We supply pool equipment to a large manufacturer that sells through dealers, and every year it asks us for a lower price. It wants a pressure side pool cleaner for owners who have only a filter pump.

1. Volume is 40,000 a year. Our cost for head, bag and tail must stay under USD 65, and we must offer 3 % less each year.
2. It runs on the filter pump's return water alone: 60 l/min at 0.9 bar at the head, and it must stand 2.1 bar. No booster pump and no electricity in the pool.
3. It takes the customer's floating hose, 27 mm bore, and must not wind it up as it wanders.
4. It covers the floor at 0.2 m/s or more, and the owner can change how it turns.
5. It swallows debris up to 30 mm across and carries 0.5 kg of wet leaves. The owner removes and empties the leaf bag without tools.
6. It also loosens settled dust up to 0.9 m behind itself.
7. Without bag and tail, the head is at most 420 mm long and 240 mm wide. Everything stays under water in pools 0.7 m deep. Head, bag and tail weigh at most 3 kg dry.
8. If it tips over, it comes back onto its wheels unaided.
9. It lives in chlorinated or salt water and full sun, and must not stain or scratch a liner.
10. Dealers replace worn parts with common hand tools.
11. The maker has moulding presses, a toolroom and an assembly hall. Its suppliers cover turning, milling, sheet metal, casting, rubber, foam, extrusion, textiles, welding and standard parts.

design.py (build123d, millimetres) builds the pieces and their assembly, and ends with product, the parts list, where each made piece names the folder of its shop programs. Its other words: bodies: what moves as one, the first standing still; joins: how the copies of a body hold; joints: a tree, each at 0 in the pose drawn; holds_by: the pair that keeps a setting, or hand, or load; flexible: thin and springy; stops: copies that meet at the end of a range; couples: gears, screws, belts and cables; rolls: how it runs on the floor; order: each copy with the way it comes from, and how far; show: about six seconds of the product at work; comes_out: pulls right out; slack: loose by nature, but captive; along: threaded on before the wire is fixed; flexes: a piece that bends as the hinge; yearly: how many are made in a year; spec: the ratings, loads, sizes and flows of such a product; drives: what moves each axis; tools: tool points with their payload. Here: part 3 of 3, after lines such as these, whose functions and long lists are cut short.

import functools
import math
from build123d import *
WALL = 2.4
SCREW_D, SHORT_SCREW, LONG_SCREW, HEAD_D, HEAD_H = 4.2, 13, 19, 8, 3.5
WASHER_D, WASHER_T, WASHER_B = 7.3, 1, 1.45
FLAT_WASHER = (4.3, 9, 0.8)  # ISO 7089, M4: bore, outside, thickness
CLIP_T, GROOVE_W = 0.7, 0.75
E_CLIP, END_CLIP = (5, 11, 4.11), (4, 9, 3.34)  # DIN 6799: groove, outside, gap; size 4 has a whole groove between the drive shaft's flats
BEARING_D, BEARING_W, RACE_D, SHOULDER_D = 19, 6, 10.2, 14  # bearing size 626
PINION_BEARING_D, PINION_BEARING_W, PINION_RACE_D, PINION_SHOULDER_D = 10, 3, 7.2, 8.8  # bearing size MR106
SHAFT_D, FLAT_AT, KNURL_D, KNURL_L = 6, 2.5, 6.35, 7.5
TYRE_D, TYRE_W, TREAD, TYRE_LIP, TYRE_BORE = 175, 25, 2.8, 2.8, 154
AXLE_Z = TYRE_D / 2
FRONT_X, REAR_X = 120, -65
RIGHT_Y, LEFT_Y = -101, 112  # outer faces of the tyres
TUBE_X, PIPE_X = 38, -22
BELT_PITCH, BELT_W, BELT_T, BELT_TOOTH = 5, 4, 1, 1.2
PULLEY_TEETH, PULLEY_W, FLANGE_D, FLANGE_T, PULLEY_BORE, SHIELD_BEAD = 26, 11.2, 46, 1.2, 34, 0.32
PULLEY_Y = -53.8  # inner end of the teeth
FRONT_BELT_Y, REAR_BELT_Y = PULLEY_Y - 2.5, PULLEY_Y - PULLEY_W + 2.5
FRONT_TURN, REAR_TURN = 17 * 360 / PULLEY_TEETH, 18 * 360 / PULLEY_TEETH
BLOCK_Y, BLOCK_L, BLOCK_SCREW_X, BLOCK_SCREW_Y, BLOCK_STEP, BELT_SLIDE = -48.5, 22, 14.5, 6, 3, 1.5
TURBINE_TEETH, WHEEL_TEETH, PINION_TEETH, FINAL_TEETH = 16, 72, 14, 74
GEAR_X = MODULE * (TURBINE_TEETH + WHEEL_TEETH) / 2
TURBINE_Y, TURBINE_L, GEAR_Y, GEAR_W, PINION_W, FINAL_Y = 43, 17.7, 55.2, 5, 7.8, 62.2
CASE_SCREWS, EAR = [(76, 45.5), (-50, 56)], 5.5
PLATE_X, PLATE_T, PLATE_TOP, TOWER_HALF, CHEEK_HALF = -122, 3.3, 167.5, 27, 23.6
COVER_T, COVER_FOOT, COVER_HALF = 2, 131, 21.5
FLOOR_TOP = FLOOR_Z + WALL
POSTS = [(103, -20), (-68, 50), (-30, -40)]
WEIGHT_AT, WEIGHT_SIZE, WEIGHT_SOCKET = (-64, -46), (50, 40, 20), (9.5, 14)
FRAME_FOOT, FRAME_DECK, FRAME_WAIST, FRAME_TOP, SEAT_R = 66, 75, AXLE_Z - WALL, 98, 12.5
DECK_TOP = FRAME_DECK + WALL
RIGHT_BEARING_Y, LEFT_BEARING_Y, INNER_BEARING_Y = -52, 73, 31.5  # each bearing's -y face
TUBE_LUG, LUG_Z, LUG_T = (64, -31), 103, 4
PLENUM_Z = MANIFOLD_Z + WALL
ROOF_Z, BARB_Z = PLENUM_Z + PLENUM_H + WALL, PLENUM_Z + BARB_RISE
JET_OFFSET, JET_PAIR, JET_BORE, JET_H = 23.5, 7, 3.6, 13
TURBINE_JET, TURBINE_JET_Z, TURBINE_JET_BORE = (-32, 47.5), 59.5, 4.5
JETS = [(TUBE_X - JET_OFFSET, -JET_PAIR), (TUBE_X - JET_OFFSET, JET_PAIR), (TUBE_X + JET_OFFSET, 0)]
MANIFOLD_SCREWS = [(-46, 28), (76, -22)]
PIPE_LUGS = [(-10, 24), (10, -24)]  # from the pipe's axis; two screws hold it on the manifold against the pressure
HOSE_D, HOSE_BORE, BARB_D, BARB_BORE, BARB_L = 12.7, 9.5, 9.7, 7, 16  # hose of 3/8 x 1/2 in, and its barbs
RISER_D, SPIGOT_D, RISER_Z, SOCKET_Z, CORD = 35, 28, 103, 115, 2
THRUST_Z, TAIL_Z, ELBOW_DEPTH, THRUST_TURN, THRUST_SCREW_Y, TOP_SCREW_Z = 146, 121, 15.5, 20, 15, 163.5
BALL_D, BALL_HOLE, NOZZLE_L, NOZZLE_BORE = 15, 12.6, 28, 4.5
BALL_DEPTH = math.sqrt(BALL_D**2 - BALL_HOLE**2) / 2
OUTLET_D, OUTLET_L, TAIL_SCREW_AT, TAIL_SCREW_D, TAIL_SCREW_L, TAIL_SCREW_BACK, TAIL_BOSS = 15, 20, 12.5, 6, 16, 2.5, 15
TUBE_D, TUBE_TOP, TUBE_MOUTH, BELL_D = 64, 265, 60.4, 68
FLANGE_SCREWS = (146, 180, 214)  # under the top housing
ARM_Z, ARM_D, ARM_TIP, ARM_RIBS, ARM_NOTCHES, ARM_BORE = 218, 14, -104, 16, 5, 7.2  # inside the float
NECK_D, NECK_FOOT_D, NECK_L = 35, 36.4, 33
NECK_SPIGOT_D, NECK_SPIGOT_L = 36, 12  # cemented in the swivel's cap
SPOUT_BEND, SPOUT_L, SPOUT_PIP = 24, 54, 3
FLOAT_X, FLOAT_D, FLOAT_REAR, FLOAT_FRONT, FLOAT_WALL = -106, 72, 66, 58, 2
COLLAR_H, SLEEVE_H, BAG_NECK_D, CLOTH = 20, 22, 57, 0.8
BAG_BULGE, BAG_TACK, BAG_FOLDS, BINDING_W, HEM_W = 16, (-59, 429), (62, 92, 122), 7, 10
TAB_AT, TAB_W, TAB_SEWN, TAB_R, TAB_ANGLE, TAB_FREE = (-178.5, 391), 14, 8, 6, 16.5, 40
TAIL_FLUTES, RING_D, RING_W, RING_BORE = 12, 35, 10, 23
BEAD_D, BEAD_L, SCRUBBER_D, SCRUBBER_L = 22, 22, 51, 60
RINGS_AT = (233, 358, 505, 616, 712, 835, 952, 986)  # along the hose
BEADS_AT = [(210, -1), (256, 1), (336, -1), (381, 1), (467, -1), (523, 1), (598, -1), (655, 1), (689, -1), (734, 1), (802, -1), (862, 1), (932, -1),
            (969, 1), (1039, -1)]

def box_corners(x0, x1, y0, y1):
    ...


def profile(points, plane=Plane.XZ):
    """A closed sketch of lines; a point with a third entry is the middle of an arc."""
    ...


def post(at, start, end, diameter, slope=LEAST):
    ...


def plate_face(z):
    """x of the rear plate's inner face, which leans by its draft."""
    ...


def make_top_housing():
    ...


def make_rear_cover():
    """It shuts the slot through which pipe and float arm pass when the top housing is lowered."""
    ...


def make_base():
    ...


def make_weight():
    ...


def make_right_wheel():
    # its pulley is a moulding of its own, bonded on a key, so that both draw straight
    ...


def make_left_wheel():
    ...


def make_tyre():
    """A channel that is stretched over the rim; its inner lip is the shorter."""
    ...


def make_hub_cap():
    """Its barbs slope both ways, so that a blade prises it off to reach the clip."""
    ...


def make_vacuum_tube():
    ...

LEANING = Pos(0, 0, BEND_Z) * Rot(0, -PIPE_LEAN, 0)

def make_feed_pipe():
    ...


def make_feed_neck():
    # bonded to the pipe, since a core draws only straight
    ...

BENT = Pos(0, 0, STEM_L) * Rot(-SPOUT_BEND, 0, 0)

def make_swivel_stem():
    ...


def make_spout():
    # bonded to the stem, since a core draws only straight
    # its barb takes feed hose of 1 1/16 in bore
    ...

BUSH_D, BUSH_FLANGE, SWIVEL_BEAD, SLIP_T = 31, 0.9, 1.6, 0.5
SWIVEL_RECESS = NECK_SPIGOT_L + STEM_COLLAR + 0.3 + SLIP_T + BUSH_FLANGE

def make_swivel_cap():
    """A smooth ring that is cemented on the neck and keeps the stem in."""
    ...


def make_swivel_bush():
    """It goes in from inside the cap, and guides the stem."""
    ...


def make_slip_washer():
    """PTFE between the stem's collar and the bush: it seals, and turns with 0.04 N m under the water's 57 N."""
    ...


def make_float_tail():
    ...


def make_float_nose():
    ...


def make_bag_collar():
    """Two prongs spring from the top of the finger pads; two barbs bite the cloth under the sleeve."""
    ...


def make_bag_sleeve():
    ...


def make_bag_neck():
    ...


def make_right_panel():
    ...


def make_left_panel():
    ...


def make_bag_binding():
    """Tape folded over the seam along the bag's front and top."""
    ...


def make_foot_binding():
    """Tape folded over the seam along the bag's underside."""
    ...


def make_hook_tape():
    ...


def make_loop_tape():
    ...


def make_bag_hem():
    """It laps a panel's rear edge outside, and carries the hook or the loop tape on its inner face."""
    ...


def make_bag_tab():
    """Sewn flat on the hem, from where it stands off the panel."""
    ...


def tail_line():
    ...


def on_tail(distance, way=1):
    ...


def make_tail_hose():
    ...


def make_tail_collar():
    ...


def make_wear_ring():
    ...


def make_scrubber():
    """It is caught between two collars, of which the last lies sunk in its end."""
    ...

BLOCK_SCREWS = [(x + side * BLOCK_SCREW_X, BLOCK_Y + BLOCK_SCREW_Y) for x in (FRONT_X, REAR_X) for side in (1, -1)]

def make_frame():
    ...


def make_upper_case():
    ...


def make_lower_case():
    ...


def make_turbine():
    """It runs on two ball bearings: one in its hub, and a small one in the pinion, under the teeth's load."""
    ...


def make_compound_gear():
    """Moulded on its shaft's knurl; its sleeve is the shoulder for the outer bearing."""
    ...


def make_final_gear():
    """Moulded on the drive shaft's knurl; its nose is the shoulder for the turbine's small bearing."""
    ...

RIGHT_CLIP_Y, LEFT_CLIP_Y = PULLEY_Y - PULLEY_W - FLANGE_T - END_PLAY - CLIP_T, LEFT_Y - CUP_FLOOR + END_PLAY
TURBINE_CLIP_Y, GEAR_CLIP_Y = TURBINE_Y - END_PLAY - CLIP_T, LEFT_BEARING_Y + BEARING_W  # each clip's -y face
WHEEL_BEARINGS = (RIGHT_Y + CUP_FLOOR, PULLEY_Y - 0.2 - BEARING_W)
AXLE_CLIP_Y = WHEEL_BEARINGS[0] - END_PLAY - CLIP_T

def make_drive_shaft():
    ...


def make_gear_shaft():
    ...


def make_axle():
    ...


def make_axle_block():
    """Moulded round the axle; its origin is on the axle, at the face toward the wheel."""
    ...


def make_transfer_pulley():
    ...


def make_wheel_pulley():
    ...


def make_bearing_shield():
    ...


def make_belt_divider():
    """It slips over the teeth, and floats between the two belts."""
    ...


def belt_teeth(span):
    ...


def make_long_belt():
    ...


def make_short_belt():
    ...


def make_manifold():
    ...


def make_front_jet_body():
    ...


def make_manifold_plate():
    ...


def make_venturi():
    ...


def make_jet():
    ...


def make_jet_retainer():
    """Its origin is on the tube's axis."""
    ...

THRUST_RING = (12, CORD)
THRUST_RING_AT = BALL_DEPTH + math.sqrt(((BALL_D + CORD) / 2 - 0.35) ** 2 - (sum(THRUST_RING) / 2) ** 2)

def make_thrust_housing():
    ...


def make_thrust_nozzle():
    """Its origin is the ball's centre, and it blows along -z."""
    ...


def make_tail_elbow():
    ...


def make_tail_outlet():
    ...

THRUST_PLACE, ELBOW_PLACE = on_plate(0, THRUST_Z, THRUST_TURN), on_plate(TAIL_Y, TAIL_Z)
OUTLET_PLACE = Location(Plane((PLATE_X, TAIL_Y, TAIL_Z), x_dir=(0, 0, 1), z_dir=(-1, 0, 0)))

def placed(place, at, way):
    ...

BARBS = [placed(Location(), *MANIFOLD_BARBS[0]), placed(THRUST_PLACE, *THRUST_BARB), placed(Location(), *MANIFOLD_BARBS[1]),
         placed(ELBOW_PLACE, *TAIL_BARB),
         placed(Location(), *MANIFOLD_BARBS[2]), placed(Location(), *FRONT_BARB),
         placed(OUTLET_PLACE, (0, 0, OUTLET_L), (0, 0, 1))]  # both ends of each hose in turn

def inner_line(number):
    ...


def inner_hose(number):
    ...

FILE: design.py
def make_thrust_hose():
    return inner_hose(0)


def make_tail_feed_hose():
    return inner_hose(1)


def make_front_hose():
    return inner_hose(2)


# ======== Bought parts
def pan_screw(length):
    with BuildPart() as screw:
        revolve(profile([(0, -length), (0.4, -length), (SCREW_D / 2, 3.4 - length), (SCREW_D / 2, 0), (HEAD_D / 2, 0), (HEAD_D / 2, 2),
                         (3.5, 2.9, "arc"), (2.6, HEAD_H), (0, HEAD_H)]), Axis.Z)
        with BuildSketch(Plane.XY.offset(1.6)):
            Rectangle(4.4, 0.9)
            Rectangle(0.9, 4.4)
        extrude(amount=HEAD_H, mode=Mode.SUBTRACT)
    return screw.part


def make_short_screw():
    return pan_screw(SHORT_SCREW)


def make_long_screw():
    return pan_screw(LONG_SCREW)


def make_tail_screw():
    with BuildPart() as screw:
        add([post((0, 0), -TAIL_SCREW_L, 0, TAIL_SCREW_D, 0), post((0, 0), 0, 6, 10, 0)])
        ends = screw.edges().sort_by(Axis.Z)
        chamfer([ends[0], ends[-1]], 0.55)
        with BuildSketch(Plane.XY.offset(2.7)):
            RegularPolygon(2.5, 6, major_radius=False)
        extrude(amount=4, mode=Mode.SUBTRACT)
    return screw.part


def make_lock_washer():
    with BuildPart() as washer:
        revolve(profile(box_corners(WASHER_D / 2 - WASHER_B, WASHER_D / 2, 0, WASHER_T)), Axis.Z)
        with Locations(Location((WASHER_D / 2, 0, WASHER_T / 2), (30, 0, 0))):
            Box(WASHER_D / 2, 0.3, 4 * WASHER_T, mode=Mode.SUBTRACT)
    return washer.part


def make_flat_washer():
    bore, outside, thick = FLAT_WASHER
    with BuildPart() as washer:
        revolve(profile(box_corners(bore / 2, outside / 2, 0, thick)), Axis.Z)
    return washer.part


def retaining_clip(groove, outside, gap):
    with BuildPart() as clip:
        with BuildSketch():
            Circle(outside / 2)
            Circle(groove / 2, mode=Mode.SUBTRACT)
            Rectangle(outside, gap, align=(Align.MIN, Align.CENTER), mode=Mode.SUBTRACT)
        extrude(amount=CLIP_T)
    return clip.part


def make_e_clip():
    return retaining_clip(*E_CLIP)


def make_end_clip():
    return retaining_clip(*END_CLIP)


def make_inner_race():
    r = RACE_D / 2
    with BuildPart() as race:
        revolve(profile([(SHAFT_D / 2, 0), (r, 0), (r, 1.7), (r - 0.7, BEARING_W / 2, "arc"), (r, BEARING_W - 1.7), (r, BEARING_W),
                         (SHAFT_D / 2, BEARING_W)]), Axis.Z)
    return race.part


def make_outer_race():
    """With the balls and their cage."""
    r = RACE_D / 2 + 0.05
    balls = [(r, BEARING_W - 0.5), (r, BEARING_W - 1.74), (r - 0.7, BEARING_W / 2, "arc"), (r, 1.74), (r, 0.5)]
    with BuildPart() as race:
        revolve(profile([(7.6, 0.5), (7.6, 0), (BEARING_D / 2, 0), (BEARING_D / 2, BEARING_W), (7.6, BEARING_W), (7.6, BEARING_W - 0.5), *balls]),
                Axis.Z)
        chamfer(race.edges().filter_by(GeomType.CIRCLE).group_by(SortBy.RADIUS)[-1], 0.3)
    return race.part


def make_pinion_inner_race():
    r, width = PINION_RACE_D / 2, PINION_BEARING_W
    with BuildPart() as race:
        revolve(profile([(SHAFT_D / 2, 0), (r, 0), (r, 1), (r - 0.2, width / 2, "arc"), (r, width - 1), (r, width), (SHAFT_D / 2, width)]), Axis.Z)
    return race.part


def make_pinion_outer_race():
    """With the balls and both seals."""
    r, lip, width = PINION_RACE_D / 2 + 0.05, PINION_SHOULDER_D / 2, PINION_BEARING_W
    balls = [(r, width - 0.3), (r, width - 1.03), (r - 0.2, width / 2, "arc"), (r, 1.03), (r, 0.3)]
    with BuildPart() as race:
        revolve(profile([(lip, 0.3), (lip, 0), (PINION_BEARING_D / 2, 0), (PINION_BEARING_D / 2, width), (lip, width), (lip, width - 0.3), *balls]),
                Axis.Z)
    return race.part


def o_ring(bore, cord):
    with BuildPart() as ring:
        Torus((bore + cord) / 2, cord / 2)
    return ring.part


def make_pipe_ring():
    return o_ring(SPIGOT_D, CORD)


def make_thrust_ring():
    return o_ring(*THRUST_RING)


def make_hose_clamp():
    r, width, strap = HOSE_D / 2 - 0.2, 3.6, 1.2
    with BuildPart() as clamp:
        revolve(profile(box_corners(r, r + strap, -width / 2, width / 2)), Axis.Z)
        with Locations((r + strap + 1, 0, 0)):
            Box(3.4, 5, width + 1)
    return clamp.part


# ======== Places
def facing_right(x, y, turn=0):
    return Location(Plane((x, y, AXLE_Z), x_dir=(1, 0, 0), z_dir=(0, -1, 0))) * Rot(0, 0, turn)


def facing_left(x, y, turn=0):
    return Location(Plane((x, y, AXLE_Z), x_dir=(1, 0, 0), z_dir=(0, 1, 0))) * Rot(0, 0, turn)


def pointing(at, way):
    return Location(Plane(at, z_dir=way))


RIGHT_AXLES = [(FRONT_X, FRONT_TURN), (REAR_X, REAR_TURN)]
WHEELS = [*(facing_right(x, RIGHT_Y, turn) for x, turn in RIGHT_AXLES), facing_left(0, LEFT_Y)]
BEARINGS = [*((x, y) for x, _ in RIGHT_AXLES for y in WHEEL_BEARINGS), (0, RIGHT_BEARING_Y), (0, LEFT_BEARING_Y), (GEAR_X, INNER_BEARING_Y),
            (GEAR_X, LEFT_BEARING_Y), (0, TURBINE_Y)]
PINION_BEARING = facing_left(0, TURBINE_Y + TURBINE_L - PINION_BEARING_W)
CLIPS = [*((x, AXLE_CLIP_Y) for x, _ in RIGHT_AXLES), (0, TURBINE_CLIP_Y), (GEAR_X, GEAR_CLIP_Y)]
LOCK_WASHER_Z = AXLE_Z - BLOCK_STEP + FLAT_WASHER[2]
SHORT_SCREWS = [*(Pos(*at, PLENUM_Z) for at in MANIFOLD_SCREWS),
                *(pointing((PLATE_X, side * THRUST_SCREW_Y, THRUST_Z), (-1, 0, 0)) for side in (1, -1)), *(Pos(*at, DECK_TOP) for at in POSTS),
                *(pointing((0, -WALL, z), (0, -1, 0)) for z in FLANGE_SCREWS), pointing((PLATE_X - COVER_T, 0, TOP_SCREW_Z), (-1, 0, 0))]
LONG_SCREWS = [*(Pos(*at, LOCK_WASHER_Z + WASHER_T) for at in BLOCK_SCREWS), Pos(*WEIGHT_AT, FLOOR_TOP + WEIGHT_SIZE[2]),
               *(Pos(*at, FRAME_WAIST + 2 * WALL) for at in CASE_SCREWS),
               Pos(*TUBE_LUG, LUG_Z + LUG_T), *(Pos(PIPE_X + x, y, LUG_Z + LUG_T) for x, y in PIPE_LUGS)]
CLAMP_HEADS = [(0, 1, 1), (1, 0, 0), (0, -1, 1), (1, -0.6, 0), (0, 0, 1), (0, 0, 1), (0, 0, 1)]
CLAMPS = [Location(Plane(at + way * 7, x_dir=Vector(head) - way * way.dot(Vector(head)), z_dir=way)) for (at, way), head in zip(BARBS, CLAMP_HEADS)]
NECK = Pos(PIPE_X, 0, 0) * LEANING
SWIVEL_CAP = NECK * Pos(0, 0, NECK_L - NECK_SPIGOT_L)
STEM = NECK * Pos(0, 0, NECK_L + 0.1)
SWIVEL_AT, SWIVEL_WAY = placed(NECK, (0, 0, NECK_L), (0, 0, 1))
SPOUT_AT, SPOUT_WAY = placed(STEM * BENT, (0, 0, SPOUT_L - 3), (0, 0, 1))
BALL_AT = (plate_face(THRUST_Z) + BALL_DEPTH + 0.04, 0, THRUST_Z)
TAIL_SCREW_PLACE = OUTLET_PLACE * pointing((-TAIL_SCREW_L - TAIL_SCREW_BACK, 0, TAIL_SCREW_AT), (-1, 0, 0))
BAG = Location(Plane.XZ)
SCRUBBER_AT = tail_line().length - SCRUBBER_L / 2
COLLARS_AT = [*BEADS_AT, (tail_line().length - BEAD_L / 2, 1)]  # the last is sunk in the scrubber

if __name__ == "__main__":
    right_wheel, tyre, hub_cap = make_right_wheel(), make_tyre(), make_hub_cap()
    wheel_pulley, shield, axle, block = make_wheel_pulley(), make_bearing_shield(), make_axle(), make_axle_block()
    inner_race, outer_race, e_clip, end_clip = make_inner_race(), make_outer_race(), make_e_clip(), make_end_clip()
    short_screw, long_screw, washer, flat_washer = make_short_screw(), make_long_screw(), make_lock_washer(), make_flat_washer()
    jet, retainer, clamp = make_jet(), make_jet_retainer(), make_hose_clamp()
    hem, collar, ring = make_bag_hem(), make_tail_collar(), make_wear_ring()
    assembly = Compound(children=[
        Pos() * make_base(),  # Base-1
        Pos(*WEIGHT_AT, FLOOR_TOP) * make_weight(),  # Weight-1
        Pos() * make_frame(),  # Frame-1
        Pos() * make_top_housing(),  # Top housing-1
        Pos() * make_rear_cover(),  # Rear cover-1
        Pos() * make_manifold_plate(),  # Manifold plate-1
        Pos() * make_manifold(),  # Manifold-1
        Pos() * make_front_jet_body(),  # Front jet body-1
        Pos(TUBE_X, 0, PLENUM_Z) * make_venturi(),  # Venturi-1
        *[Pos(*at, ROOF_Z) * jet for at in JETS],  # Jet
        *[Pos(TUBE_X, 0, ROOF_Z) * Rot(0, 0, turn) * retainer for turn in (180, 0)],  # Jet retainer
        Pos() * make_thrust_hose(),  # Thrust hose-1
        Pos() * make_tail_feed_hose(),  # Tail feed hose-1
        Pos() * make_front_hose(),  # Front hose-1
        *[place * clamp for place in CLAMPS],  # Hose clamp
        THRUST_PLACE * make_thrust_housing(),  # Thrust housing-1
        THRUST_PLACE * Pos(0, 0, THRUST_RING_AT) * make_thrust_ring(),  # Thrust ring-1
        pointing(BALL_AT, (1, 0, 0)) * make_thrust_nozzle(),  # Thrust nozzle-1
        ELBOW_PLACE * make_tail_elbow(),  # Tail elbow-1
        OUTLET_PLACE * make_tail_outlet(),  # Tail outlet-1
        TAIL_SCREW_PLACE * make_tail_screw(),  # Tail screw-1
        Pos(0, 0, AXLE_Z) * make_lower_case(),  # Lower case-1
        Pos(0, 0, AXLE_Z) * make_upper_case(),  # Upper case-1
        facing_left(0, TURBINE_Y) * make_turbine(),  # Turbine-1
        facing_left(GEAR_X, GEAR_Y) * make_compound_gear(),  # Compound gear-1
        facing_left(0, FINAL_Y) * make_final_gear(),  # Final gear-1
        facing_left(0, 0) * make_drive_shaft(),  # Drive shaft-1
        facing_left(GEAR_X, 0) * make_gear_shaft(),  # Gear shaft-1
        facing_right(0, PULLEY_Y) * make_transfer_pulley(),  # Transfer pulley-1
        facing_right(0, PULLEY_Y - PULLEY_W / 2) * make_belt_divider(),  # Belt divider-1
        facing_right(0, FRONT_BELT_Y) * make_long_belt(),  # Long belt-1
        facing_right(REAR_X, REAR_BELT_Y) * make_short_belt(),  # Short belt-1
        *[facing_left(x, 0) * axle for x, _ in RIGHT_AXLES],  # Axle
        *[Pos(x, BLOCK_Y, AXLE_Z) * block for x, _ in RIGHT_AXLES],  # Axle block
        *[facing_left(x, PULLEY_Y - PULLEY_W, -turn) * wheel_pulley for x, turn in RIGHT_AXLES],  # Wheel pulley
        *[facing_left(x, PULLEY_Y) * shield for x, _ in RIGHT_AXLES],  # Bearing shield
        facing_right(0, PULLEY_Y - PULLEY_W) * shield,  # Bearing shield-3
        *[place * right_wheel for place in WHEELS[:2]],  # Right wheel
        WHEELS[2] * make_left_wheel(),  # Left wheel-1
        *[place * tyre for place in WHEELS],  # Tyre
        *[place * hub_cap for place in WHEELS],  # Hub cap
        *[facing_left(*at) * inner_race for at in BEARINGS],  # Inner race
        *[facing_left(*at) * outer_race for at in BEARINGS],  # Outer race
        PINION_BEARING * make_pinion_inner_race(),  # Pinion inner race-1
        PINION_BEARING * make_pinion_outer_race(),  # Pinion outer race-1
        *[facing_left(*at, 90) * e_clip for at in CLIPS],  # E clip
        *[facing_left(0, y, 90) * end_clip for y in (RIGHT_CLIP_Y, LEFT_CLIP_Y)],  # End clip
        *[place * short_screw for place in SHORT_SCREWS],  # Short screw
        *[Pos(*at, AXLE_Z - BLOCK_STEP) * flat_washer for at in BLOCK_SCREWS],  # Flat washer
        *[Pos(*at, LOCK_WASHER_Z) * washer for at in BLOCK_SCREWS],  # Lock washer
        *[place * long_screw for place in LONG_SCREWS],  # Long screw
        Pos(TUBE_X, 0, 0) * make_vacuum_tube(),  # Vacuum tube-1
        Pos(PIPE_X, 0, 0) * make_feed_pipe(),  # Feed pipe-1
        Pos(PIPE_X, 0, RISER_Z + CORD / 2 + 0.3) * make_pipe_ring(),  # Pipe ring-1
        NECK * make_feed_neck(),  # Feed neck-1
        SWIVEL_CAP * make_swivel_cap(),  # Swivel cap-1
        SWIVEL_CAP * Pos(0, 0, SWIVEL_RECESS) * make_swivel_bush(),  # Swivel bush-1
        SWIVEL_CAP * Pos(0, 0, SWIVEL_RECESS - BUSH_FLANGE - SLIP_T) * make_slip_washer(),  # Slip washer-1
        STEM * make_swivel_stem(),  # Swivel stem-1
        STEM * BENT * make_spout(),  # Spout-1

        pointing((FLOAT_X, 0, ARM_Z), (1, 0, 0)) * make_float_nose(),  # Float nose-1
        pointing((FLOAT_X, 0, ARM_Z), (-1, 0, 0)) * make_float_tail(),  # Float tail-1
        Pos(TUBE_X, 0, TUBE_TOP) * make_bag_collar(),  # Bag collar-1
        Pos(TUBE_X, 0, TUBE_TOP + COLLAR_H) * make_bag_sleeve(),  # Bag sleeve-1
        Pos(TUBE_X, 0, TUBE_TOP + COLLAR_H) * make_bag_neck(),  # Bag neck-1
        BAG * make_right_panel(),  # Right panel-1
        BAG * make_left_panel(),  # Left panel-1
        BAG * make_bag_binding(),  # Bag binding-1
        BAG * make_foot_binding(),  # Foot binding-1
        BAG * make_hook_tape(),  # Hook tape-1
        BAG * make_loop_tape(),  # Loop tape-1
        *[BAG * Pos(0, 0, z) * hem for z in (CLOTH, -2 * CLOTH)],  # Bag hem
        BAG * Pos(*TAB_AT, 2 * CLOTH) * make_bag_tab(),  # Bag tab-1
        Pos() * make_tail_hose(),  # Tail hose-1
        *[on_tail(*place) * collar for place in COLLARS_AT],  # Tail collar
        *[on_tail(place) * ring for place in RINGS_AT],  # Wear ring
        on_tail(SCRUBBER_AT) * make_scrubber(),  # Scrubber-1
    ])


# ======== Product
def made(name, material, finish="black plastic", **more):
    return {name: {"folder": name.lower().replace(" ", "_"), "material": material, "finish": finish, **more}}


def copies(name, *numbers):
    return [f"{name}-{k}" for k in numbers]


def put(names, way=None, travel=None, **more):
    step = {"put": [names] if isinstance(names, str) else names, **more}
    return {**step, "from": list(way), "travel": travel} if way is not None else step


def bearing(number, way, travel=12):
    return put([f"Outer race-{number}", f"Inner race-{number}"], way, travel)


def wheel_steps(k):
    """A right wheel with its pulley and bearings, and its axle with the block that is moulded round it."""
    return [{"group": f"wheel {k}", "steps": [put(f"Right wheel-{k}"), put(f"Tyre-{k}", RIGHT, 40), put(f"Wheel pulley-{k}", LEFT, 40),
                                              bearing(2 * k - 1, RIGHT), bearing(2 * k, LEFT)]},
            {"group": f"axle {k}", "steps": [put(f"Axle-{k}"), put(f"Axle block-{k}", LEFT, 40)]}]


def ring_joint(number, at):
    """A wear ring slides on the hose like a bead, from one collar to the next."""
    # it also spins there
    reach = (BEAD_L + RING_W) / 2 - 1
    play = [max(place - at for place, _ in BEADS_AT if place < at) + reach, min(place - at for place, _ in BEADS_AT if place > at) - reach]
    return {"name": f"ring {number}", "type": "slide", "on": "tail", "moves": f"ring {number}", "at": list(on_tail(at).position),
            "axis": list(tail_line() % (at / tail_line().length)), "range": play, "slack": True}


UP, DOWN, LEFT, RIGHT, AHEAD, BEHIND = (0, 0, 1), (0, 0, -1), (0, 1, 0), (0, -1, 0), (1, 0, 0), (-1, 0, 0)
BEARING = "ball bearing 6 x 19 x 6 for running wet, acetal rings, stainless balls"
PINION_BEARING_NAME = "ball bearing MR106 2RS, 6 x 10 x 3, rings and balls of stainless 316 for pool water, sealed"
TAPE = {"material": "fabric", "finish": "black fabric"}
HOSE = {"material": "TPE", "finish": "clear", "flexible": True, "tube": HOSE_D}
STAINLESS = {"material": "stainless steel 316", "finish": "stainless steel"}
GEAR_RATIO = WHEEL_TEETH / TURBINE_TEETH * FINAL_TEETH / PINION_TEETH
RATED_TORQUE, STALL_TORQUE = (round(turbine * GEAR_RATIO * 0.85, 2) for turbine in (0.04, 0.084))
TAIL_BEADS = [name for _, name in sorted([*((at, f"Tail collar-{k + 1}") for k, (at, _) in enumerate(BEADS_AT)),
                                          *((at, f"Wear ring-{k + 1}") for k, at in enumerate(RINGS_AT))])]
HOSE_ENDS = [("Thrust hose-1", "Manifold-1"), ("Thrust hose-1", "Thrust housing-1"), ("Tail feed hose-1", "Manifold-1"),
             ("Tail feed hose-1", "Tail elbow-1"), ("Front hose-1", "Manifold-1"), ("Front hose-1", "Front jet body-1"),
             ("Tail hose-1", "Tail outlet-1")]
BEARING_SEATS = ["Right wheel-1", "Wheel pulley-1", "Right wheel-2", "Wheel pulley-2", "Frame-1", "Frame-1", "Frame-1", "Frame-1", "Turbine-1"]
BEARING_SHAFTS = ["Axle-1", "Axle-1", "Axle-2", "Axle-2", "Drive shaft-1", "Drive shaft-1", "Gear shaft-1", "Gear shaft-1", "Drive shaft-1"]
CLIP_SHAFTS = ["Axle-1", "Axle-2", "Drive shaft-1", "Gear shaft-1"]
FEED_IN = list(SPOUT_AT)
TAIL_SHUT = 360 * (TAIL_SCREW_L + TAIL_SCREW_BACK - TAIL_BOSS)

# Supply: the filter pump's return water, about 0.9 bar and 60 l/min at the spout; there is no electric part, and stopping the pump stops the cleaner.
# Spout, swivel and feed pipe lead it to the manifold, which feeds the turbine jet and the twin vacuum jets,
# and by three hoses the front vacuum jet, the thrust jet and the tail.
# Shares in l/min: vacuum jets 23, turbine 12, thrust jet 10, tail 15. The vacuum jets push with 5 N and draw some 160 l/min up the tube.
# The 4.5 mm turbine jet runs at 13 m/s and gives 0.084 N m at rest; at 525 rpm the flooded wheel's churning leaves 0.04 N m.
# Through 23.8 to 1 at 85 % that is 1.7 N m at rest and 0.81 N m at 22 rpm, its greatest power. The tyres slip under water at about 0.3 N m,
# so the wheels turn at 28.5 rpm when they slip, at 30 rpm (0.27 m/s) under their usual 0.15 N m, and at 32 rpm when held free.
product = {
    "name": "Pressure-side pool cleaner",
    "yearly": 40000,
    "pieces": {
        **made("Base", "ASA"), **made("Weight", **STAINLESS), **made("Frame", "ABS"), **made("Top housing", "ASA"), **made("Rear cover", "ASA"),
        **made("Manifold plate", "ABS"), **made("Manifold", "ABS"), **made("Front jet body", "ABS"), **made("Venturi", "ABS"),
        **made("Jet", "acetal (POM)"), **made("Jet retainer", "ABS"),
        **made("Thrust housing", "ABS"), **made("Thrust nozzle", "acetal (POM)"), **made("Tail elbow", "ASA"),
        **made("Tail outlet", "ASA", threads=[{"male": False, "d": TAIL_SCREW_D, "pitch": 1, "from": [-TAIL_BOSS, 0, TAIL_SCREW_AT],
                                               "to": [-3, 0, TAIL_SCREW_AT]}]),
        **made("Lower case", "ABS"), **made("Upper case", "ABS"), **made("Turbine", "acetal (POM)"), **made("Compound gear", "acetal (POM)"),
        **made("Final gear", "acetal (POM)"),
        **made("Drive shaft", **STAINLESS), **made("Gear shaft", **STAINLESS), **made("Axle", **STAINLESS), **made("Axle block", "acetal (POM)"),
        **made("Transfer pulley", "acetal (POM)"), **made("Belt divider", "acetal (POM)"), **made("Wheel pulley", "ASA"),
        **made("Bearing shield", "acetal (POM)"),
        **made("Right wheel", "ASA"), **made("Left wheel", "ASA"), **made("Tyre", "TPU", "black rubber"), **made("Hub cap", "ASA"),
        **made("Vacuum tube", "ASA"), **made("Feed pipe", "ASA"),
        **made("Feed neck", "ASA"), **made("Swivel cap", "ASA"),
        **made("Swivel bush", "acetal (POM)"), **made("Swivel stem", "ASA"), **made("Spout", "ASA"), **made("Float nose", "HDPE"),
        **made("Float tail", "HDPE"),
        **made("Bag collar", "ASA"), **made("Bag sleeve", "ASA"),
        **{name: piece for cloth in ("Bag neck", "Right panel", "Left panel", "Bag tab") for name, piece in made(cloth, **TAPE).items()},
        "Bag binding": {"bought": "nylon binding tape, 18 wide, by the metre", **TAPE},
        "Foot binding": {"bought": "nylon binding tape, 25 wide, by the metre", **TAPE},
        "Bag hem": {"bought": "nylon tape, 14 wide, by the metre", **TAPE},
        "Hook tape": {"bought": "sew-on hook tape, 10 wide, by the metre", **TAPE},
        "Loop tape": {"bought": "sew-on loop tape, 10 wide, by the metre", **TAPE},
        **made("Tail collar", "TPU"), **made("Wear ring", "TPU", "black rubber"), **made("Scrubber", "foam", "dark grey foam"),
        "Tail hose": {"bought": f"fluted soft hose, 3/8 x 1/2 in, {tail_line().length:.0f} long", **HOSE, "finish": "black plastic"},
        **{name: {"bought": f"soft hose, 3/8 x 1/2 in, {inner_line(k).length:.0f} long", **HOSE}
           for k, name in enumerate(("Thrust hose", "Tail feed hose", "Front hose"))},
        "Hose clamp": {"bought": "acetal ratchet hose clamp, 12 to 13 mm", "material": "acetal (POM)", "finish": "black plastic", "flexible": True},
        "Long belt": {"bought": f"timing belt T5, 4 wide, endless, {belt_teeth(FRONT_X) * BELT_PITCH} long, polyurethane, aramid cords",
                      "material": "TPU", "finish": "dark blue rubber", "flexible": True},
        "Short belt": {"bought": f"timing belt T5, 4 wide, endless, {belt_teeth(-REAR_X) * BELT_PITCH} long, polyurethane, aramid cords",
                       "material": "TPU", "finish": "dark blue rubber", "flexible": True},
        "Inner race": {"bought": BEARING, "material": "acetal (POM)", "finish": "white plastic", "grams": 0.5},
        "Outer race": {"bought": BEARING, "material": "acetal (POM)", "finish": "white plastic", "grams": 2.3},
        "Pinion inner race": {"bought": PINION_BEARING_NAME, **STAINLESS, "grams": 0.25},
        "Pinion outer race": {"bought": PINION_BEARING_NAME, **STAINLESS, "grams": 0.5},
        "E clip": {"bought": "DIN6799 5", **STAINLESS},
        "End clip": {"bought": "DIN6799 4", **STAINLESS},
        "Flat washer": {"bought": "ISO7089 M4", **STAINLESS},
        "Slip washer": {"bought": "PTFE thrust washer 28.4 x 32.4 x 0.5", "material": "PTFE", "finish": "white plastic"},
        "Short screw": {"bought": "TAPPING 4.2x13", **STAINLESS},
        "Long screw": {"bought": "TAPPING 4.2x19", **STAINLESS},
        "Lock washer": {"bought": "spring lock washer No. 8, 4.4 x 7.3 x 1, stainless", **STAINLESS},
        "Tail screw": {"bought": "socket cap screw M6 x 16, stainless A4, with a nylon locking patch", **STAINLESS,
                       "threads": [{"male": True, "d": TAIL_SCREW_D, "pitch": 1, "from": [0, 0, 0], "to": [0, 0, -TAIL_SCREW_L]}]},
        "Pipe ring": {"bought": "ORING 28x2", "material": "rubber EPDM"},
        "Thrust ring": {"bought": "ORING 12x2", "material": "rubber EPDM"},
    },
    "bodies": {
        "chassis": ["Base-1"],
        "drive shaft": ["Drive shaft-1", "Final gear-1", "Transfer pulley-1", "Belt divider-1", "Bearing shield-3", "Left wheel-1", "Tyre-3",
                        "Hub cap-3", *copies("Inner race", 5, 6, 9), "Pinion inner race-1", "E clip-3", *copies("End clip", 1, 2)],
        "compound gear": ["Gear shaft-1", "Compound gear-1", *copies("Inner race", 7, 8), "E clip-4"],
        "turbine": ["Turbine-1", "Outer race-9", "Pinion outer race-1"],
        **{name: [f"Right wheel-{k}", f"Wheel pulley-{k}", f"Bearing shield-{k}", f"Tyre-{k}", f"Hub cap-{k}",
                  *copies("Outer race", 2 * k - 1, 2 * k)] for k, name in ((1, "front wheel"), (2, "rear wheel"))},
        "swivel": ["Swivel stem-1", "Spout-1"],
        "nozzle": ["Thrust nozzle-1"],
        "tail screw": ["Tail screw-1"],
        "tail": ["Tail hose-1", "Hose clamp-7", "Scrubber-1", *(f"Tail collar-{k + 1}" for k in range(len(COLLARS_AT)))],
        **{f"ring {k + 1}": [f"Wear ring-{k + 1}"] for k in range(len(RINGS_AT))},
    },
    # Each bearing is a push fit, captive between a shoulder and a clip or wall
    # The panels are sewn along front, top and underside; hook and loop shut the rear edge, which opens for emptying.
    "joins": [
        *([name, "Manifold plate-1", "glue"] for name in ("Manifold-1", "Front jet body-1", "Venturi-1")),
        ["Jet retainer-1", "Manifold-1", "glue"], ["Jet retainer-2", "Front jet body-1", "glue"], ["Tail elbow-1", "Tail outlet-1", "glue"],
        *([hose, fitting, "press"] for hose, fitting in HOSE_ENDS),
        *([f"Hose clamp-{k + 1}", hose, "clamp"] for k, (hose, _) in enumerate(HOSE_ENDS)),
        *([f"Outer race-{k + 1}", name, "press"] for k, name in enumerate(BEARING_SEATS)),
        *([f"Inner race-{k + 1}", name, "press"] for k, name in enumerate(BEARING_SHAFTS)),
        *([f"E clip-{k + 1}", name, "snap"] for k, name in enumerate(CLIP_SHAFTS)),
        ["Pinion outer race-1", "Turbine-1", "press"], ["Pinion inner race-1", "Drive shaft-1", "press"],
        *([name, "Drive shaft-1", "snap"] for name in copies("End clip", 1, 2)),
        *([name, "Drive shaft-1", "press"] for name in ("Left wheel-1", "Transfer pulley-1")),
        ["Compound gear-1", "Gear shaft-1", "overmould"], ["Final gear-1", "Drive shaft-1", "overmould"],
        ["Bearing shield-3", "Transfer pulley-1", "snap"],
        *(join for k in (1, 2) for join in ([f"Axle block-{k}", f"Axle-{k}", "overmould"], [f"Wheel pulley-{k}", f"Right wheel-{k}", "glue"],
                                            [f"Bearing shield-{k}", f"Wheel pulley-{k}", "snap"])),
        *(join for k, wheel in enumerate(("Right wheel-1", "Right wheel-2", "Left wheel-1"), 1)
          for join in ([f"Tyre-{k}", wheel, "press"], [f"Hub cap-{k}", wheel, "snap"])),
        ["Top housing-1", "Vacuum tube-1", "snap"], ["Feed neck-1", "Feed pipe-1", "glue"], ["Swivel bush-1", "Swivel cap-1", "press"],
        ["Swivel cap-1", "Feed neck-1", "glue"], ["Spout-1", "Swivel stem-1", "glue"],
        ["Float tail-1", "Float nose-1", "weld"], ["Float nose-1", "Feed pipe-1", "snap"],
        ["Bag collar-1", "Vacuum tube-1", "snap"], ["Bag neck-1", "Bag collar-1", "press"], ["Bag sleeve-1", "Bag neck-1", "press"],
        *([name, panel, "sew"] for panel, hem in (("Right panel-1", "Bag hem-1"), ("Left panel-1", "Bag hem-2"))
          for name in ("Bag neck-1", "Bag binding-1", "Foot binding-1", hem)),
        ["Right panel-1", "Left panel-1", "sew"], ["Hook tape-1", "Bag hem-1", "sew"], ["Loop tape-1", "Bag hem-2", "sew"],
        ["Bag tab-1", "Bag hem-1", "sew"],
        *([f"Tail collar-{k + 1}", "Tail hose-1", "press"] for k in range(len(COLLARS_AT))), ["Scrubber-1", "Tail hose-1", "press"],
    ],
    "joints": [
        {"name": "drive", "type": "hinge", "on": "chassis", "moves": "drive shaft", "at": [0, 0, AXLE_Z], "axis": LEFT},
        {"name": "compound", "type": "hinge", "on": "chassis", "moves": "compound gear", "at": [GEAR_X, GEAR_Y, AXLE_Z], "axis": LEFT},
        {"name": "turbine", "type": "hinge", "on": "chassis", "moves": "turbine", "at": [0, TURBINE_Y, AXLE_Z], "axis": LEFT},
        {"name": "front wheel", "type": "hinge", "on": "chassis", "moves": "front wheel", "at": [FRONT_X, RIGHT_Y + TYRE_W, AXLE_Z], "axis": LEFT},
        {"name": "rear wheel", "type": "hinge", "on": "chassis", "moves": "rear wheel", "at": [REAR_X, RIGHT_Y + TYRE_W, AXLE_Z], "axis": LEFT},
        {"name": "swivel", "type": "hinge", "on": "chassis", "moves": "swivel", "at": list(SWIVEL_AT), "axis": list(SWIVEL_WAY), "slack": True},
        {"name": "aim", "type": "ball", "on": "chassis", "moves": "nozzle", "at": BALL_AT, "axis": BEHIND, "range": [-12, 12],
         "holds_by": ["Thrust ring-1", "Thrust nozzle-1"]},
        {"name": "tail flow", "type": "screw", "on": "chassis", "moves": "tail screw", "at": list(TAIL_SCREW_PLACE.position), "axis": UP, "pitch": 1,
         "range": [-13 * 360, TAIL_SHUT], "comes_out": True},
        {"name": "sweep", "type": "hinge", "on": "chassis", "moves": "tail", "at": list(CLAMPS[-1].position), "axis": UP, "range": [-90, 5],
         "flexes": "Tail hose-1", "holds_by": "load"},
        *(ring_joint(k, at) for k, at in enumerate(RINGS_AT, 1)),
    ],
    "stops": [{"joint": "tail flow", "at": TAIL_SHUT, "between": ["Tail screw-1", "Tail outlet-1"]}],
    "couples": [
        {"follows": "compound", "drive": "drive", "ratio": -FINAL_TEETH / PINION_TEETH, "between": ["Compound gear-1", "Final gear-1"]},
        {"follows": "turbine", "drive": "compound", "ratio": -WHEEL_TEETH / TURBINE_TEETH, "between": ["Turbine-1", "Compound gear-1"]},
        {"follows": "front wheel", "drive": "drive", "between": ["Wheel pulley-1", "Transfer pulley-1"], "belt": "Long belt-1"},
        {"follows": "rear wheel", "drive": "drive", "between": ["Wheel pulley-2", "Transfer pulley-1"], "belt": "Short belt-1"},
    ],
    # The motor is the jet and the turbine in its housing; it has no brake, and the pump's flow sets its speed.
    "drives": [{"joint": "drive", "by": ["Lower case-1", "Turbine-1"], "rated": RATED_TORQUE, "peak": STALL_TORQUE, "speed": 180}],
    # Its load is wet leaves in the bag, which hangs on the collar
    "tools": [{"on": "Bag collar-1", "at": [BAG_TACK[0], 0, BAG_TACK[1]], "payload_kg": 0.5}],
    "rolls": {"along": AHEAD, "wheels": [["front wheel", "Tyre-1"], ["rear wheel", "Tyre-2"], ["drive", "Tyre-3"]], "driven_by": "drive"},
    # The belts go on before the right wheels, whose pulleys slide into them and snap on the shields. The axle blocks' screws are run in loosely,
    # and are tightened last, with each belt drawn taut.
    "order": [
        {"group": "manifold", "steps": [put("Manifold plate-1"), put(["Manifold-1", "Front jet body-1"], UP, 20), put(copies("Jet", 1, 2, 3), UP, 20),
                                        put(copies("Jet retainer", 1, 2), UP, 20), put("Venturi-1", UP, 90),
                                        put("Front hose-1", in_place="threaded"), put(copies("Hose clamp", 5, 6), in_place="opened")]},
        {"group": "thrust jet", "steps": [put("Thrust housing-1"), put("Thrust ring-1", BEHIND, 20), put("Thrust nozzle-1", BEHIND, 30)]},
        {"group": "turbine", "steps": [put("Turbine-1"), bearing(9, RIGHT), put(["Pinion outer race-1", "Pinion inner race-1"], LEFT, 10)]},
        {"group": "gear shaft", "steps": [put("Gear shaft-1"), put("Compound gear-1", LEFT, 40)]},
        {"group": "gear train", "steps": [put("Drive shaft-1"), put("Final gear-1", LEFT, 50), put("@turbine", RIGHT, 135), put("E clip-3", UP, 50),
                                          put("@gear shaft", AHEAD, 50)]},
        *wheel_steps(1), *wheel_steps(2),
        {"group": "drive train", "steps": [
            put("Frame-1"), put("Lower case-1", UP, 70), put("@gear train", UP, 80), bearing(5, RIGHT, 30), bearing(6, LEFT, 40), bearing(7, RIGHT),
            bearing(8, LEFT), put("E clip-4", UP, 20), put("Upper case-1", UP, 60), put(copies("Long screw", 6, 7), UP, 40),
            put("Transfer pulley-1", RIGHT, 30), put("@axle 1", UP, 40), put("@axle 2", UP, 40), put(copies("Flat washer", 1, 2, 3, 4), UP, 20),
            put(copies("Lock washer", 1, 2, 3, 4), UP, 20), put(copies("Long screw", 1, 2, 3, 4), UP, 40),
            put(copies("Bearing shield", 1, 2), RIGHT, 50), put("Long belt-1", RIGHT, 50), put("Belt divider-1", RIGHT, 20),
            put("Short belt-1", RIGHT, 50), put("Bearing shield-3", RIGHT, 20), put("End clip-1", UP, 40),
            *(step for k in (1, 2) for step in (put(f"@wheel {k}", RIGHT, 60), put(f"E clip-{k}", path=[[0, 0, 8.6], [0, -20, 0]]),
                                                put(f"Hub cap-{k}", RIGHT, 25)))]},
        {"group": "pipes", "steps": [put("Feed pipe-1"), put("Feed neck-1", SWIVEL_WAY, 20), put("Vacuum tube-1", RIGHT, 60),
                                     put(copies("Short screw", 8, 9, 10), RIGHT, 40)]},
        {"group": "left wheel", "steps": [put("Left wheel-1"), put("Tyre-3", LEFT, 40)]},
        {"group": "swivel", "steps": [put("Swivel cap-1"), put("Swivel bush-1", -SWIVEL_WAY, 25), put("Slip washer-1", -SWIVEL_WAY, 25),
                                      put("Swivel stem-1", -SWIVEL_WAY, 50), put("Spout-1", SPOUT_WAY, 20)]},
        {"group": "float", "steps": [put("Float nose-1"), put("Float tail-1", BEHIND, 20)]},
        {"group": "right side", "steps": [put("Right panel-1"), put("Bag hem-1", RIGHT, 40), put("Hook tape-1", LEFT, 20),
                                          put("Bag tab-1", RIGHT, 40)]},
        {"group": "left side", "steps": [put("Left panel-1"), put("Bag hem-2", LEFT, 40), put("Loop tape-1", RIGHT, 20)]},
        {"group": "bag", "steps": [put("Bag neck-1"), put("@right side", RIGHT, 50), put("@left side", LEFT, 50), put("Bag binding-1", (1, 0, 1), 40),
                                   put("Foot binding-1", DOWN, 40), put("Bag sleeve-1", DOWN, 40), put("Bag collar-1", DOWN, 50)]},
        {"group": "tail", "steps": [put("Tail hose-1"), *(put(name, along="Tail hose-1") for name in TAIL_BEADS),
                                    put("Scrubber-1", tail_line() % 1, SCRUBBER_L + 10),
                                    put(f"Tail collar-{len(COLLARS_AT)}", tail_line() % 1, BEAD_L + 10)]},
        put("Base-1"), put("Weight-1", UP, 70), put("Long screw-5", UP, 70), put("@manifold", UP, 80), put(copies("Short screw", 1, 2), UP, 70),
        put("Tail elbow-1", AHEAD, 40), put("Tail outlet-1", BEHIND, 20), put("@thrust jet", AHEAD, 45), put(copies("Short screw", 3, 4), BEHIND, 20),
        put("Tail screw-1", DOWN, 20),
        put(["Thrust hose-1", "Tail feed hose-1"], in_place="threaded"), put(copies("Hose clamp", 1, 2, 3, 4), in_place="opened"),
        put("@drive train", UP, 180), put(copies("Short screw", 5, 6, 7), UP, 50), put("Pipe ring-1", UP, 30), put("@pipes", UP, 80),
        put(copies("Long screw", 8, 9, 10), UP, 170),
        put("Top housing-1", UP, 200), put("Rear cover-1", BEHIND, 110), put("Short screw-11", BEHIND, 20), put("@left wheel", LEFT, 40),
        put("End clip-2", path=[[0, 0, 8.6], [0, 20, 0]]), put("Hub cap-3", LEFT, 25),
        put("@swivel", SWIVEL_WAY, 30), put("@float", BEHIND, 70), put("@bag", UP, 40), put("@tail", BEHIND, 20),
        put("Hose clamp-7", in_place="opened"),
    ],
    "show": [
        {"move": {"aim.tilt": 10, "aim.lean": 6, "tail flow": 720}, "seconds": 1},
        {"move": {"drive": 270, "swivel": 30, "sweep": -40}, "seconds": 1.5, "steady": True},
        {"move": {"drive": 450, "swivel": 10, "sweep": -10}, "seconds": 1, "steady": True},
        {"move": {"drive": 630, "swivel": 30, "sweep": -35}, "seconds": 1, "steady": True},
        {"move": {"drive": 900, "swivel": 0, "sweep": 0}, "seconds": 1.5, "steady": True},
    ],
    "spec": {
        "size": [None, None, 590],
        "loads": [{"joint": "drive", "newton_metres": STALL_TORQUE},
                  *({"in": name, "bar": 2.1} for name in ("Feed pipe-1", "Manifold-1"))],  # stalled wheels, and the highest system pressure
        "grams": 2400,
        "flows": [{"of": "water", "bar": 0.9, "in": FEED_IN, "out": out, "bore": 3} for out in (
            *([*at, ROOF_Z + JET_H - 1] for at in JETS), [*TURBINE_JET, TURBINE_JET_Z - 1], [BALL_AT[0] - NOZZLE_L + 1, 0, THRUST_Z],
            list(tail_line() @ 0.997))],
    },
}
